Visit note: sway bar links for the spare-parts trade

The customer sells suspension spares to garages and wants a sway bar link for a common small car. It joins the end of the stabilizer bar to a bracket on the damper. Sales should run to 50,000 a year. It is a cheap product, and garages compare prices.

**Fit on the car**
- The two pivot centres are 131 mm apart. The ends point opposite ways, square to the link.
- Each end bolts through a plain hole of 10.2 to 10.5 mm, in metal 3 to 8 mm thick. The car's data call for an M10 x 1.25 thread tightened to 50 N m. Fitters have 14 mm spanners and reach the joint from the side.
- Each pivot centre may lie at most 25 mm from the face that it bolts to. There is 14 mm of room behind the centre, and 36 mm across each end with the link straight.

**Work**
- The peak load along the link is 2.5 kN, push or pull, with a margin of 1.5 against yielding and buckling.
- A short pull or push of 2 kN along a bolted end must not part it from the link.
- Each end tilts at least 20 degrees every way and can be spun right round.
- There must be no rattle. Once settled, an end should swing with 3 N m or less.
- The link should weigh 300 g at most, since it moves with the wheel.
- It sees water, road salt and grit, from -30 to +70 °C. Nobody will service it, and the customer hopes for 80,000 km.

**The maker**
They make steering and suspension parts, mostly from cold-formed, turned and welded steel. They have no forging hammer. The same tooling must also serve links of other lengths. Nobody at the bench can sort parts into matched sets or adjust each joint by hand.

---

### What the loads ask for

The link carries 2.5 kN either way, and both ends pivot, so little bending should reach its middle. The hard places are the ends. Each bolted end is a lever up to 25 mm long, loaded at the pivot and held at the bracket. Each pivot must also tilt 20 degrees, stay free of play and keep out salt for life.

A bonded rubber bush cannot spin right round. A greased ball joint can, so each end gets one.

### Main choices

| Question | Chosen | Alternative, and why it loses |
|---|---|---|
| Body | Round rod welded to two housings | A one-piece forging needs a hammer, and a die for every length |
| Way in for the ball | From the back, with a cap behind it | From the stud side, a rolled rim would have to clear the tilting neck and carry the boot |
| Closing the back | Flat cap under a rolled rim, 11.2 mm behind the ball's centre | A screwed plug with five threads of 1.25 mm pitch would end about 15.5 mm back; the limit is 14 mm |
| Taking up play | Plastic pips crushed at assembly | A steel spring would hold its force longer, but adds 100,000 pieces a year; at 70 °C the pips turn out to need one behind them |
| Ball | 18 mm | A 16 mm ball would drop through the 16.4 mm mouth that the stud's collar needs |

### A rod that is slightly off centre

The weld needs plain wall on the housing, below the boot's groove. The rod therefore sits 2 mm behind the ball centres. At the foot of its end collar the load passes about 1.5 mm off its axis.

On 8 mm wire this gives 2,500 / 50.3 = 50 MPa of direct stress and 2,500 x 1.49 / 50.3 = 74 MPa of bending. A joint friction of 2 N m adds 2,000 / 50.3 = 40 MPa. The total is 164 MPa, so a margin of 1.5 needs a yield of about 250 MPa. Drawn low-carbon wire has about 300 MPa, though welding softens it locally. Wire of 7 mm would reach 235 MPa and need 352 MPa, so it fails.

Buckling is remote: π² x 210,000 x 201 / 131² = 24 kN. Wire of 12 mm would add about 50 g and break the mass limit.

### A stud that passes through its own housing

The stud goes in thread first from the back. Its 15.7 mm collar clears the 16.4 mm mouth, and its 18 mm ball does not. Even if the plastic seat fails, steel holds the ball.

The bracket face is 24.5 mm from the ball's centre. Bending peaks where the 10 mm neck starts to widen, at 2,500 x 11.3 / 100 = 280 MPa. The 12 mm boot groove sees 2,500 x 17 / 170 = 250 MPa, and its radius may raise that to about 375 MPa (estimate). Quenched and tempered 42CrMo4 yields above 700 MPa.

The housing's mouth is a cone that the neck meets at 25 degrees, beyond the 20 degrees asked for.

Two flats, 13.85 mm apart, take a 14 mm spanner from the side. Their collar is 6 mm thick, as 4 mm would need a thin spanner. The last 0.5 mm of the 25 mm allowed is left for scatter. At 50 N m the clamp force is about 50 / (0.2 x 0.010) = 25 kN, so friction of 0.1 at the bracket only just holds the peak load.

At the collar's foot the shank thins to 9 mm. On a full 10 mm shank the 0.5 mm radius there would reach 5.5 mm from the axis and ride on the edge of the smallest hole, 5.1 mm out. On 9 mm it ends at 5 mm, no wider than the thread, whose core of about 8.5 mm is still the thinnest place. The clamped collar carries the bending here: tipping it would take about 25 x 6.9 = 172 N m, and the load brings 2.5 x 24.5 = 61 N m.

### Removing play without sorting parts

An acetal cup about 1 mm thick lies between ball and housing. Its shadow on the ball is about 172 mm², so 2.5 kN gives a mean of 15 MPa. The local peak is perhaps 28 MPa (estimate), against a yield near 65 MPa at room temperature.

Six pips under the cup are moulded 1.2 mm high, and the cap crushes them to 0.8 mm. That 0.4 mm takes up the scatter of all the pieces. Crushed, they cover 40 mm² and yield at about 40 x 65 = 2.6 kN. This keeps the closing force near that value as the sizes vary.

The cap lands on a steel step, so the rolling force does not pass through the plastic.

### Keeping grease in and salt out

A chloroprene boot has one bead in a groove on the housing and one on the stud. The large bead is moulded 4.3 mm high for a 3.4 mm groove, a squeeze of 21%. Wire rings keep both beads in place. The wall tucks in behind the large ring, which gains length for tilting within a diameter of 32.4 mm.

### Pieces, materials and processes

| Piece | Material | Process, and what it asks of the shape |
|---|---|---|
| Rod, 1 | C10C steel, black paint | Drawn wire, cut and resistance welded; spare length becomes the end collars. Other lengths need only another cut and jig stop |
| Housing, 2 | C10C steel, black paint | Extruded backward, pierced, turned; soft thin rim |
| Ball stud, 2 | 42CrMo4, zinc plated | Cold headed, thread rolled, turned, hardened, ground; radii at the shoulders |
| Seat, 2 | Acetal | Injection moulded with straight fingers, so there is no undercut |
| End cap, 2 | S355 steel, zinc plated | Blanked from 1.2 mm strip, tumbled; a plain disc |
| Boot, 2 | Chloroprene rubber | Moulded on a mandrel and blown off; thin, rounded fold |
| Large and small ring, 2 each | Spring steel, zinc plated | Coiled, plated, baked; open ends |
| Flange nut, 2 | Steel, class 10 | Bought: M10 x 1.25, 14 mm hexagon, serrated and self-locking |

### Heat first, plastic later

1. Weld both housings to the rod, facing opposite ways, then paint and bake.
2. Put the greased ball into its seat and feed the stud through from the back.
3. Press the seat home; the housing's shoulder closes its fingers over the ball.
4. Press the cap onto its step, crushing the pips, and roll the rim.
5. Stretch the greased boot over the collar and fit both rings.
6. Run on the nuts.

### Check against the brief

| Target | Verdict |
|---|---|
| Centres 131 mm, ends opposite | Met |
| Hole, thread, 3 to 8 mm bracket | Met: the nut has full thread from 2.3 to 11 mm, and the radius at the collar's foot ends 9 / 2 + 0.5 = 5 mm from the axis, clear of the hole's edge |
| 50 N m, 14 mm spanners | Partly met: an ordinary 14 mm spanner fits the nut. The collar gives the second one 24.5 - 18.5 = 6 mm; whether that is enough has to be tried with garage spanners. Grip at the bracket to be tested |
| 25 mm to the bracket, 14 mm behind, 36 mm across | Met: 24.5, 11.2 and 32.4 mm |
| 2.5 kN with a margin of 1.5 | Stud about 2.5 at its neck and 1.9 in its boot groove (estimate), buckling far above. Seat wall about 2.3 and seat pips about 1.7 at room temperature (estimate). Missed at 70 °C, where acetal yields near 40 MPa: 2.3 x 40 / 65 = 1.4 and 1.7 x 40 / 65 = 1.0. Ball and cup need more bearing area, to be worked out with the friction it adds and then tested hot. Pips of 1.5 times the area would close the joint 1.5 times as hard, and 1.5 x 2 = 3 N m leaves no friction to spare, so a steel spring behind the seat must take up what they lose; 14 - 11.2 = 2.8 mm is free for it and the larger ball. The rod is to be tested, as welding softens it and joint friction rises under load |
| 2 kN along a stud | To be tested: a pull puts 2,000 / 45 = 44 MPa on the seat's fingers, a push 2,000 / 40 = 50 MPa on the pips. Both exceed the 40 MPa or so at which acetal yields at 70 °C, so the larger ball must give the fingers more area, and a push needs a firm stop behind the seat. Steel should still keep the stud in the link: the ball cannot pass the mouth, but the rolled rim's hold on the cap has to be worked out |
| Tilt of 20 degrees, full spin | Met by the steel pieces, which stop at 25 degrees; the boot's reach is to be tested |
| No rattle, 3 N m or less | To be tested; about 2 N m expected after a day |
| 300 g | Met: rod 42, housings 70, studs 108, nuts 20 and the rest about 20, so about 260 g |
| Salt, -30 to +70 °C, 80,000 km | To be tested |
| Tooling for other lengths, no sorting | Tooling met: only the rod's cut and the jig stop change. No sorting is not shown yet: the scatter of housing, ball, seat and cap has to be added up and compared with the pips' 0.4 mm |
| Cheap, at 50,000 a year | Not costed; to be done before release, with the springs included |

The main weak spot is the preload. It rests on plastic with no spring behind it, so it fades with creep, cold and wear, and the joint may loosen late in life. Rattle is not allowed, so the spring that the hot pips need must make up for this too, at the cost of 100,000 more pieces a year. Whether it does so for 80,000 km is to be tested. Acetal also bears the axial loads only briefly. At the 25 degree stop the boot is stretched slightly, but normal wheel travel should not reach it.

### Seat not ready for tooling

The model below still has the small ball and seat, with no spring or firm stop behind them. All of this holds up release.

design.py (build123d, millimetres) builds the pieces and their assembly, and ends with product, the parts list, where each made piece names the folder of its shop programs. Its other words: bodies: what moves as one, the first standing still; joins: how the copies of a body hold; joints: a tree, each at 0 in the pose drawn; flexible: thin and springy; stops: copies that meet at the end of a range; order: each copy with the way it comes from, and how far; show: about six seconds of the product at work; stands: false if it is held, hung or bolted down; mounted: what a wall, door or bench holds; set: formed after fitting; slings: cloth or cord fast to two bodies; part_of: the larger machine; carries: the load of its use; yearly: how many are made in a year; spec: the ratings, loads, sizes and flows of such a product.

FILE: design.py
"""Stabilizer link: a rod with a sealed ball joint welded to each end, the studs pointing opposite ways.
The pieces of a joint are drawn about the ball's centre, with the stud along +z."""
from math import cos, radians, sqrt, tan

from build123d import *


# Rod
CENTRES = 131
ROD_D, ROD_Z = 8, -2  # the rod meets the housing at this height
UPSET_D, UPSET_L, UPSET_LAND = 9.8, 2.8, 1.2  # the collar that each weld upsets from the rod's spare length
FLASH_D, FLASH_L = 9.2, 1  # the weld's flash is a smooth saddle on the rod

# Ball stud
BALL_D, BALL_FLAT = 18, -8.5  # larger than the mouth that the collar passes; the flat's edge stays in the grease pocket
NECK_D, NECK_R, NECK_TOP, CONE_R = 10, 1.5, 11.7, 3  # the neck widens toward the collar, as its bending grows
RIDGE_D, RIDGE_Z, RIDGE_TOP, RIDGE_R = 13.6, 14.6, 15, 0.7  # a square shoulder keeps the boot's small bead in its groove
WAIST_D, WAIST_R = 12, 1.5  # that groove
COLLAR_D, COLLAR_AF, COLLAR_Z, COLLAR_TOP, COLLAR_R = 15.7, 13.85, 18.5, 24.5, 0.5  # flats for a 14 mm spanner, ISO 691
THREAD_D, PITCH, THREAD_L, TIP_C = 10, 1.25, 22, 1  # M10 x 1.25, ISO 261
TIP_Z, THREAD_END = COLLAR_TOP + THREAD_L, COLLAR_TOP + 2.3
FOOT_D = 9  # the shank is thinner at the collar, so that the radius there clears the edge of the bracket's hole
TILT = 25  # the neck meets the mouth's cone

# End cap
CAP_D, CAP_T, CAP_Z, PLAY = 22, 1.2, -9.2, 0.2  # its inner face lies on the housing's step, where the rim clamps it

# Seat: one cup round the ball, pressed into the housing
SEAT_D, SEAT_TOP, SEAT_MOUTH_D, POCKET_D = 20, 5, 16.1, 13  # the pocket holds grease
LAND_D, LAND_TOP, LAND_LEAD = 20.1, -5, 0.5  # a press fit in the bore, which keeps the seat from moving with the ball
SLITS, SLIT_W, DRAFT = 6, 1, 0.5  # they part the lip into fingers, which the housing's shoulder closes over the ball
CHANNEL = 0.2  # depth of the grooves that lead grease from the pocket to the slits
PIPS, PIPS_D, PIP_D, PIP_H = 6, 16.5, 2.9, 0.8  # crushed by the cap, they set the preload, and carry the ball's thrust into the cap
CRUSH = 0.4  # they are moulded this much higher, which takes up the scatter of the pieces
PRELOAD = 0.005  # the socket's wall gives about this far once the seat has settled
SOCKET_R, BORE_R, SEAT_Z = BALL_D / 2 - PRELOAD, SEAT_D / 2, CAP_Z + PIP_H

# Housing
BODY_D, BODY_Z, BODY_TOP = 28, -6.9, 3.6
RIM_ROOT_D, RIM_D, RIM_HOLE_D, RIM_Z = 26, 23.6, 20.6, -11.2
GROOVE_D, GROOVE_TOP, NOSE_D, NOSE_TOP = 21.6, 7, 23.4, 8  # groove for the boot's large bead
EDGE = 0.3
RIM_ROOT_Z, ROD_END = BODY_Z - EDGE, (CENTRES - BODY_D) / 2

# Boot and rings
BOOT_D, FOLD_Z, FOLD_R, FOLD_END = 32.4, 10.2, 1.6, 50
BOOT_WALL, TUCK_R = 1, 0.45  # the wall tucks in behind the large ring, which gives it the length for the full tilt
BIG_BORE_D, SMALL_BORE_D = 20.5, 11.4  # the beads are moulded 5% tighter than their grooves
NIP = 0.45  # and this much too long at each steel wall that squeezes them
BIG_LIP_D, BIG_BEAD_D, BIG_WIRE, BIG_Z = 29.2, 27.4, 0.9, 4.5
SMALL_LIP_D, SMALL_BEAD_D, SMALL_WIRE, SMALL_Z = 14.5, 14, 0.6, 15.9
TURNS, COIL_GAP, BITE = 2, 0.05, 0.1  # the wire sinks this far into the bead

# Serrated flange lock nut M10 x 1.25, with the 14 mm hexagon of JIS B 1190
NUT_AF, NUT_H, NUT_CROWN_D, NUT_FLANGE_D, NUT_FLANGE_T, NUT_R, NUT_SINK_D = 14, 10, 13.2, 20, 1.8, 0.7, 11
TEETH, TEETH_D, TOOTH_L, TOOTH_W, TOOTH_DEEP, TOOTH_SKEW = 24, 16, 2.7, 1.4, 0.4, 25
DENTS, DENTS_D, DENT_L, DENT_W, DENT_DEEP = 3, 12, 3, 1.2, 0.4
NUT_Z = TIP_Z + EDGE - NUT_H


def mouth_r(z):
    """Radius of the housing's coned mouth, against which the tilted neck lies."""
    return NECK_D / 2 / cos(radians(TILT)) + z * tan(radians(TILT))


def corners(sketch, *points):
    return [sketch.vertices().sort_by_distance(point)[0] for point in points]


def make_rod():
    with BuildPart() as rod:
        with BuildSketch(Plane.XZ) as half:
            root, crest = (ROD_D / 2, ROD_END - UPSET_L), (UPSET_D / 2, ROD_END - UPSET_LAND)
            Polygon((0, 0), (ROD_D / 2, 0), root, crest, (UPSET_D / 2, ROD_END - EDGE), (FLASH_D / 2, ROD_END),
                    (FLASH_D / 2, ROD_END + FLASH_L), (0, ROD_END + FLASH_L), align=None)
            fillet(corners(half, root), 4)
            fillet(corners(half, crest), 2)
        revolve(axis=Axis.Z)
        with Locations((0, 0, CENTRES / 2)):
            Cylinder(BODY_D / 2, BODY_D, rotation=(90, 0, 0), mode=Mode.SUBTRACT)
        mirror(about=Plane.XY)
    return rod.part


def make_housing():
    with BuildPart() as housing:
        with BuildSketch(Plane.XZ) as outside:
            Polygon((0, RIM_Z), (RIM_D / 2, RIM_Z), (RIM_ROOT_D / 2, RIM_ROOT_Z), (BODY_D / 2, BODY_Z), (BODY_D / 2, BODY_TOP),
                    (GROOVE_D / 2, BODY_TOP), (GROOVE_D / 2, GROOVE_TOP), (NOSE_D / 2, GROOVE_TOP), (NOSE_D / 2, NOSE_TOP),
                    (0, NOSE_TOP), align=None)
            fillet(corners(outside, (RIM_D / 2, RIM_Z)), EDGE)
            chamfer(corners(outside, (NOSE_D / 2, NOSE_TOP)), EDGE)
        revolve(axis=Axis.Z)
        # Rolled rim, the cap's pocket and step, lead-in, bore and shoulder
        with BuildSketch(Plane.XZ):
            with BuildLine():
                pocket_r = (CAP_D + PLAY) / 2
                Polyline((0, BORE_R), (0, RIM_Z), (RIM_HOLE_D / 2, RIM_Z), (RIM_HOLE_D / 2, CAP_Z - CAP_T), (pocket_r, CAP_Z - CAP_T),
                         (pocket_r, CAP_Z), (BORE_R + EDGE, CAP_Z), (BORE_R, CAP_Z + 2 * EDGE), (BORE_R, 0))
                CenterArc((0, 0), BORE_R, 0, 90)
            make_face()
        revolve(axis=Axis.Z, mode=Mode.SUBTRACT)
        Cone(mouth_r(0), mouth_r(NOSE_TOP), NOSE_TOP, align=None, mode=Mode.SUBTRACT)
    return housing.part


def make_ball_stud():
    with BuildPart() as stud:
        with BuildSketch(Plane.XZ) as section:
            with BuildLine():
                ball_end = (sqrt(BALL_D**2 / 4 - BALL_FLAT**2), BALL_FLAT)
                neck = (NECK_D / 2, sqrt(BALL_D**2 - NECK_D**2) / 2)
                ThreePointArc(ball_end, (BALL_D / 2, 0), neck)
                Polyline(neck, (NECK_D / 2, NECK_TOP), (RIDGE_D / 2, RIDGE_Z), (RIDGE_D / 2, RIDGE_TOP), (WAIST_D / 2, RIDGE_TOP),
                         (WAIST_D / 2, COLLAR_Z), (COLLAR_D / 2, COLLAR_Z), (COLLAR_D / 2, COLLAR_TOP), (FOOT_D / 2, COLLAR_TOP),
                         (FOOT_D / 2, THREAD_END - (THREAD_D - FOOT_D) / 2), (THREAD_D / 2, THREAD_END),
                         (THREAD_D / 2, TIP_Z - TIP_C), (THREAD_D / 2 - TIP_C, TIP_Z), (0, TIP_Z), (0, BALL_FLAT), ball_end)
            make_face()
            fillet(corners(section, neck), NECK_R)
            fillet(corners(section, (NECK_D / 2, NECK_TOP)), CONE_R)
            fillet(corners(section, (WAIST_D / 2, RIDGE_TOP)), RIDGE_R)
            fillet(corners(section, (WAIST_D / 2, COLLAR_Z)), WAIST_R)
            fillet(corners(section, (FOOT_D / 2, COLLAR_TOP), (COLLAR_D / 2, COLLAR_TOP)), COLLAR_R)
        revolve(axis=Axis.Z)
        with BuildSketch(Plane.XY.offset(COLLAR_TOP)):
            with GridLocations(0, COLLAR_AF + 2, 1, 2):
                Rectangle(COLLAR_D, 2)
        extrude(amount=RIDGE_TOP - COLLAR_TOP, mode=Mode.SUBTRACT)
    return stud.part


def seat_outside():
    with BuildPart() as outside:
        with BuildSketch(Plane.XZ):
            with BuildLine():
                lip = (sqrt(BORE_R**2 - SEAT_TOP**2), SEAT_TOP)
                Polyline(lip, (0, SEAT_TOP), (0, SEAT_Z), (LAND_D / 2, SEAT_Z), (LAND_D / 2, LAND_TOP), (BORE_R, LAND_TOP + LAND_LEAD), (BORE_R, 0))
                RadiusArc((BORE_R, 0), lip, -BORE_R)
            make_face()
        revolve(axis=Axis.Z)
    return outside.part


def make_seat(pip_h=PIP_H):
    with BuildPart() as seat:
        add(seat_outside())
        # Socket, grease pocket, and a mouth that clears the tilted neck
        with BuildSketch(Plane.XZ):
            with BuildLine():
                pocket = (POCKET_D / 2, -sqrt(SOCKET_R**2 - POCKET_D**2 / 4))
                mouth = (SEAT_MOUTH_D / 2, sqrt(SOCKET_R**2 - SEAT_MOUTH_D**2 / 4))
                ThreePointArc(pocket, (SOCKET_R, 0), mouth)
                lead = PolarLine(mouth, SEAT_TOP - mouth[1], 90 - TILT, length_mode=LengthMode.VERTICAL)
                Polyline(lead @ 1, (0, SEAT_TOP), (0, SEAT_Z), (POCKET_D / 2, SEAT_Z), pocket)
            make_face()
        revolve(axis=Axis.Z, mode=Mode.SUBTRACT)
        # Slits above the equator, and grease grooves in line with them below it
        with BuildSketch():
            with PolarLocations(BALL_D / 2, SLITS, start_angle=180 / SLITS):
                Rectangle(BALL_D / 2, SLIT_W)
        extrude(amount=SEAT_TOP, taper=-DRAFT, mode=Mode.SUBTRACT)
        with PolarLocations(0, SLITS // 2, start_angle=180 / SLITS, angular_range=180):
            Cylinder(SOCKET_R + CHANNEL, SLIT_W, rotation=(90, 0, 0), mode=Mode.SUBTRACT)
        # A pip under each finger; it keeps its volume as it is crushed
        with BuildSketch(Plane.XY.offset(SEAT_Z)):
            with PolarLocations(PIPS_D / 2, PIPS):
                Circle(PIP_D / 2 * sqrt(PIP_H / pip_h))
        extrude(amount=-pip_h)
    return seat.part


def make_end_cap():
    with BuildPart() as cap:
        with BuildSketch():
            Circle(CAP_D / 2)
        extrude(amount=CAP_T)
    return cap.part


def coil_height(wire):
    return TURNS * (wire + COIL_GAP) + wire


def boot_wall(depth, end):
    """Tuck, fold and dome, at this depth below the boot's outer face, from the large bead to end at the small one."""
    tuck_r, fold_r = TUCK_R + depth, FOLD_R - depth
    with BuildLine() as wall:
        tuck = CenterArc((NOSE_D / 2 + BOOT_WALL + TUCK_R, FOLD_Z - FOLD_R - TUCK_R), tuck_r, 180, -90)
        fold = CenterArc((BOOT_D / 2 - FOLD_R, FOLD_Z), fold_r, -90, 90 + FOLD_END)
        Line(tuck @ 1, fold @ 0)
        TangentArc(fold @ 1, end, tangent=fold % 1)
    return wall.line, tuck @ 0


def boot_outside():
    big_top, small_top, bead_top = BIG_Z + coil_height(BIG_WIRE), SMALL_Z + coil_height(SMALL_WIRE), FOLD_Z - FOLD_R - 2 * TUCK_R
    shelf, rib_r = (SMALL_BEAD_D / 2 + SMALL_WIRE, SMALL_Z), (BIG_BEAD_D + BIG_WIRE) / 2
    wall, root = boot_wall(0, shelf)
    with BuildPart() as outside:
        with BuildSketch(Plane.XZ) as section:
            with BuildLine():
                add(wall)
                turn = JernArc(root, (0, -1), TUCK_R, 90)
                Polyline(shelf, (SMALL_BEAD_D / 2, SMALL_Z), (SMALL_BEAD_D / 2, small_top), (SMALL_LIP_D / 2, small_top),
                         (SMALL_LIP_D / 2, COLLAR_Z), (COLLAR_AF / 2, COLLAR_Z + NIP), (0, COLLAR_Z + NIP), (0, BODY_TOP - NIP),
                         (BIG_BEAD_D / 2 - NIP, BODY_TOP - NIP), (BIG_BEAD_D / 2, BODY_TOP), (BIG_LIP_D / 2, BODY_TOP), (BIG_LIP_D / 2, BIG_Z),
                         (BIG_BEAD_D / 2, BIG_Z), (BIG_BEAD_D / 2, big_top), (rib_r, big_top), (rib_r, bead_top), turn @ 1)
            make_face()
            fillet(corners(section, (BIG_LIP_D / 2, BODY_TOP), (BIG_LIP_D / 2, BIG_Z)), EDGE)
        revolve(axis=Axis.Z)
    return outside.part


def boot_inside():
    """The room in the boot, which the mould's core forms."""
    big, small, ledge = BIG_BORE_D / 2, SMALL_BORE_D / 2, (RIDGE_D / 2, RIDGE_TOP)
    wall, root = boot_wall(BOOT_WALL, ledge)
    with BuildPart() as inside:
        with BuildSketch(Plane.XZ):
            with BuildLine():
                add(wall)
                Polyline(ledge, (WAIST_D / 2 + EDGE, RIDGE_TOP), (small, RIDGE_TOP + RIDGE_R), (small, COLLAR_Z + NIP - WAIST_R),
                         (COLLAR_AF / 2 - EDGE, COLLAR_Z + NIP), (0, COLLAR_Z + NIP), (0, BODY_TOP - NIP), (big, BODY_TOP - NIP),
                         (big, GROOVE_TOP + NIP), (NOSE_D / 2, GROOVE_TOP + NIP), root)
            make_face()
        revolve(axis=Axis.Z)
    return inside.part


def make_boot():
    with BuildPart() as boot:
        add(boot_outside())
        add(boot_inside(), mode=Mode.SUBTRACT)
    return boot.part


def coil_r(bead_d, wire):
    return (bead_d + wire) / 2 - BITE


def coil(bead_d, wire):
    with BuildPart() as ring:
        with BuildLine():
            path = Helix(wire + COIL_GAP, TURNS * (wire + COIL_GAP), coil_r(bead_d, wire), center=(0, 0, wire / 2))
        with BuildSketch(Plane(path @ 0, x_dir=(1, 0, 0), z_dir=path % 0)):
            Circle(wire / 2)
        sweep(is_frenet=True)
    return ring.part


def make_large_ring():
    return coil(BIG_BEAD_D, BIG_WIRE)


def make_small_ring():
    return coil(SMALL_BEAD_D, SMALL_WIRE)


def make_flange_nut():
    with BuildPart() as nut:
        with BuildSketch() as hexagon:
            RegularPolygon(NUT_AF / 2, 6, major_radius=False)
            fillet(hexagon.vertices(), NUT_R)
        extrude(amount=NUT_H)
        Cone(NUT_CROWN_D / 2 + NUT_H, NUT_CROWN_D / 2, NUT_H, align=None, mode=Mode.INTERSECT)
        with BuildSketch(Plane.XZ) as flange:
            Polygon((0, 0), (NUT_FLANGE_D / 2, 0), (NUT_FLANGE_D / 2, NUT_FLANGE_T), (0, NUT_H / 2), align=None)
            fillet(flange.vertices().group_by(Axis.X)[-1], NUT_R)
        revolve(axis=Axis.Z)
        with Locations((0, 0, NUT_H)):
            CounterSinkHole(THREAD_D / 2, THREAD_D / 2 + EDGE, counter_sink_angle=90)
        Cone(NUT_SINK_D / 2, 0, NUT_SINK_D / 2, align=None, mode=Mode.SUBTRACT)
        # Locking dents in the crown
        with Locations((0, 0, NUT_H)), PolarLocations(DENTS_D / 2, DENTS, start_angle=30):
            Box(DENT_W, DENT_L, 2 * DENT_DEEP, mode=Mode.SUBTRACT)
        # Ratchet teeth on the bearing face
        with BuildSketch(Plane.YZ) as tooth:
            Polygon((-TOOTH_W / 2, 0), (TOOTH_W / 2, 0), (TOOTH_W / 2, TOOTH_DEEP), align=None)
        notch = extrude(tooth.sketch, amount=TOOTH_L / 2, both=True, mode=Mode.PRIVATE)
        with PolarLocations(TEETH_D / 2, TEETH):
            add(notch, rotation=(0, 0, TOOTH_SKEW), mode=Mode.SUBTRACT)
    return nut.part


AXIS_Z = BOOT_D / 2
ENDS = {"left": -1, "right": 1}
JOINTS = [Location((way * CENTRES / 2, -way * ROD_Z, AXIS_Z), (-way * 90, 0, 0)) for way in ENDS.values()]
STUD_TURNS, NUT_TURNS = (-5, 0), (-10, 0)
SIDES = [(n, side, way) for n, (side, way) in enumerate(ENDS.items(), 1)]


def joints(n, side, way):
    # The seat grips the ball, under the preload of its crushed pips
    # A nut runs from the stud's tip to the thread's end; on the car it stops sooner, on the bracket
    place = {"at": list(JOINTS[n - 1].position), "axis": [0, way, 0]}
    return [{"name": side, "type": "ball", "on": "link", "moves": f"{side} stud", **place, "holds_by": [f"Seat-{n}", f"Ball stud-{n}"],
             "range": [-TILT, TILT]},
            {"name": f"{side} nut", "type": "screw", "on": f"{side} stud", "moves": f"{side} nut", **place, "pitch": PITCH,
             "range": [(z - NUT_Z) / PITCH * 360 for z in (THREAD_END, TIP_Z)], "comes_out": True}]


def joins(n):
    return [["Rod-1", f"Housing-{n}", "weld"],  # resistance butt weld
            [f"Seat-{n}", f"Housing-{n}", "press"],
            [f"Housing-{n}", f"End cap-{n}", "stake"],  # the rolled rim clamps and seals the cap on its step
            [f"Large ring-{n}", f"Boot-{n}", "clamp"]]  # by the ring's own tension


def fitting(n, way):
    out, back = [0, way, 0], [0, -way, 0]
    return [{"group": f"ball {n}", "steps": [{"put": [f"Seat-{n}"]}, {"put": [f"Ball stud-{n}"], "from": out, "travel": 20}]},
            {"put": [f"@ball {n}"], "from": back, "travel": 60},  # the shoulder closes the seat's fingers
            {"put": [f"End cap-{n}"], "from": back, "travel": 10},  # pressed down on its step, it crushes the pips
            {"put": [f"Boot-{n}"], "from": out, "travel": 45},  # stretched over the collar
            {"put": [f"Large ring-{n}"], "in_place": "opened"},
            {"put": [f"Small ring-{n}"], "in_place": "opened"},
            {"put": [f"Flange nut-{n}"], "from": out, "travel": 15}]


if __name__ == "__main__":
    housing, stud, seat, cap = make_housing(), make_ball_stud(), make_seat(), make_end_cap()
    boot, large_ring, small_ring, nut = make_boot(), make_large_ring(), make_small_ring(), make_flange_nut()
    assembly = Compound(children=[
        Location((0, 0, AXIS_Z), (0, 90, 0)) * make_rod(),  # Rod-1
        *[joint * housing for joint in JOINTS],  # Housing
        *[joint * seat for joint in JOINTS],  # Seat
        *[joint * Rot(Z=turn) * stud for joint, turn in zip(JOINTS, STUD_TURNS)],  # Ball stud
        *[joint * Pos(Z=CAP_Z - CAP_T) * cap for joint in JOINTS],  # End cap
        *[joint * boot for joint in JOINTS],  # Boot
        *[joint * Pos(Z=BIG_Z) * Rot(Z=way * 90) * large_ring for joint, way in zip(JOINTS, ENDS.values())],  # Large ring
        *[joint * Pos(Z=SMALL_Z) * Rot(Z=way * 90) * small_ring for joint, way in zip(JOINTS, ENDS.values())],  # Small ring
        *[joint * Pos(Z=NUT_Z) * Rot(Z=turn) * nut for joint, turn in zip(JOINTS, NUT_TURNS)],  # Flange nut
    ])

product = {
    "name": "Stabilizer link",
    "yearly": 50000,
    "pieces": {
        "Rod": {"folder": "rod", "material": "cold-heading steel C10C", "finish": "black paint", "set": True},
        "Housing": {"folder": "housing", "material": "cold-heading steel C10C", "finish": "black paint", "set": True},
        "Ball stud": {"folder": "ball_stud", "material": "alloy steel 42CrMo4", "finish": "zinc steel",
                      "threads": [{"male": True, "d": THREAD_D, "pitch": PITCH, "from": [0, 0, TIP_Z - TIP_C], "to": [0, 0, THREAD_END]}]},
        "Seat": {"folder": "seat", "material": "acetal (POM)", "finish": "white plastic", "set": True},
        "End cap": {"folder": "end_cap", "material": "structural steel S355", "finish": "zinc steel"},
        "Boot": {"folder": "boot", "material": "rubber CR", "finish": "black rubber"},
        "Large ring": {"folder": "large_ring", "material": "spring steel", "finish": "zinc steel", "flexible": True},
        "Small ring": {"folder": "small_ring", "material": "spring steel", "finish": "zinc steel", "flexible": True},
        "Flange nut": {"bought": "serrated flange lock nut M10x1.25 class 10, 14 AF", "material": "steel", "finish": "blackened steel", "grams": 10,
                       "threads": [{"male": False, "d": THREAD_D, "pitch": PITCH, "from": [0, 0, 0], "to": [0, 0, NUT_H]}]},
    },
    "bodies": {"link": ["Rod-1"],
               "left stud": ["Ball stud-1", "Small ring-1"], "left nut": ["Flange nut-1"],
               "right stud": ["Ball stud-2", "Small ring-2"], "right nut": ["Flange nut-2"]},
    "joins": joins(1) + joins(2),
    "joints": [joint for side in SIDES for joint in joints(*side)],
    "stops": [{"joint": f"{side}.{swing}", "at": at, "between": [f"Ball stud-{n}", f"Housing-{n}"]}
              for n, side, _ in SIDES for swing in ("tilt", "lean") for at in (-TILT, TILT)],
    "slings": [[f"Boot-{n}", "link", f"{side} stud"] for n, side, _ in SIDES],
    "order": [{"put": ["Rod-1"]},
              *[{"put": [f"Housing-{n}"], "from": [way, 0, 0], "travel": 10} for n, _, way in SIDES],
              *[step for n, _, way in SIDES for step in fitting(n, way)]],
    "show": [{"move": {"left nut": -1800, "right nut": -1800}, "seconds": 1.6},
             *[{"move": {f"{side}.{swing}": angle for side in ENDS for swing, angle in zip(("tilt", "lean", "turn"), pose)}, "seconds": 0.9}
               for pose in ((20, 0, 15), (0, 20, 0), (-20, 0, -15), (0, -20, 0), (0, 0, 0))]],
    "stands": False, "part_of": "car suspension", "mounted": ["Ball stud-1"],
    # A short peak in roll, either way. The bracket takes the stud's moment, so the force passes through the ball's centre
    "carries": [{"on": ["Ball stud-2"], "newtons": 2500, "way": [1, 0, 0], "at": list(JOINTS[1].position)}],
    "spec": {"size": [163.2, None, 32.4], "grams": 300, "mates": [["Ball stud-1", "M10x1.25"], ["Ball stud-2", "M10x1.25"]],
             "loads": [{"on": "Ball stud-2", "newtons": 2500, "way": [way, 0, 0], "at": list(JOINTS[1].position)} for way in (1, -1)]},
}
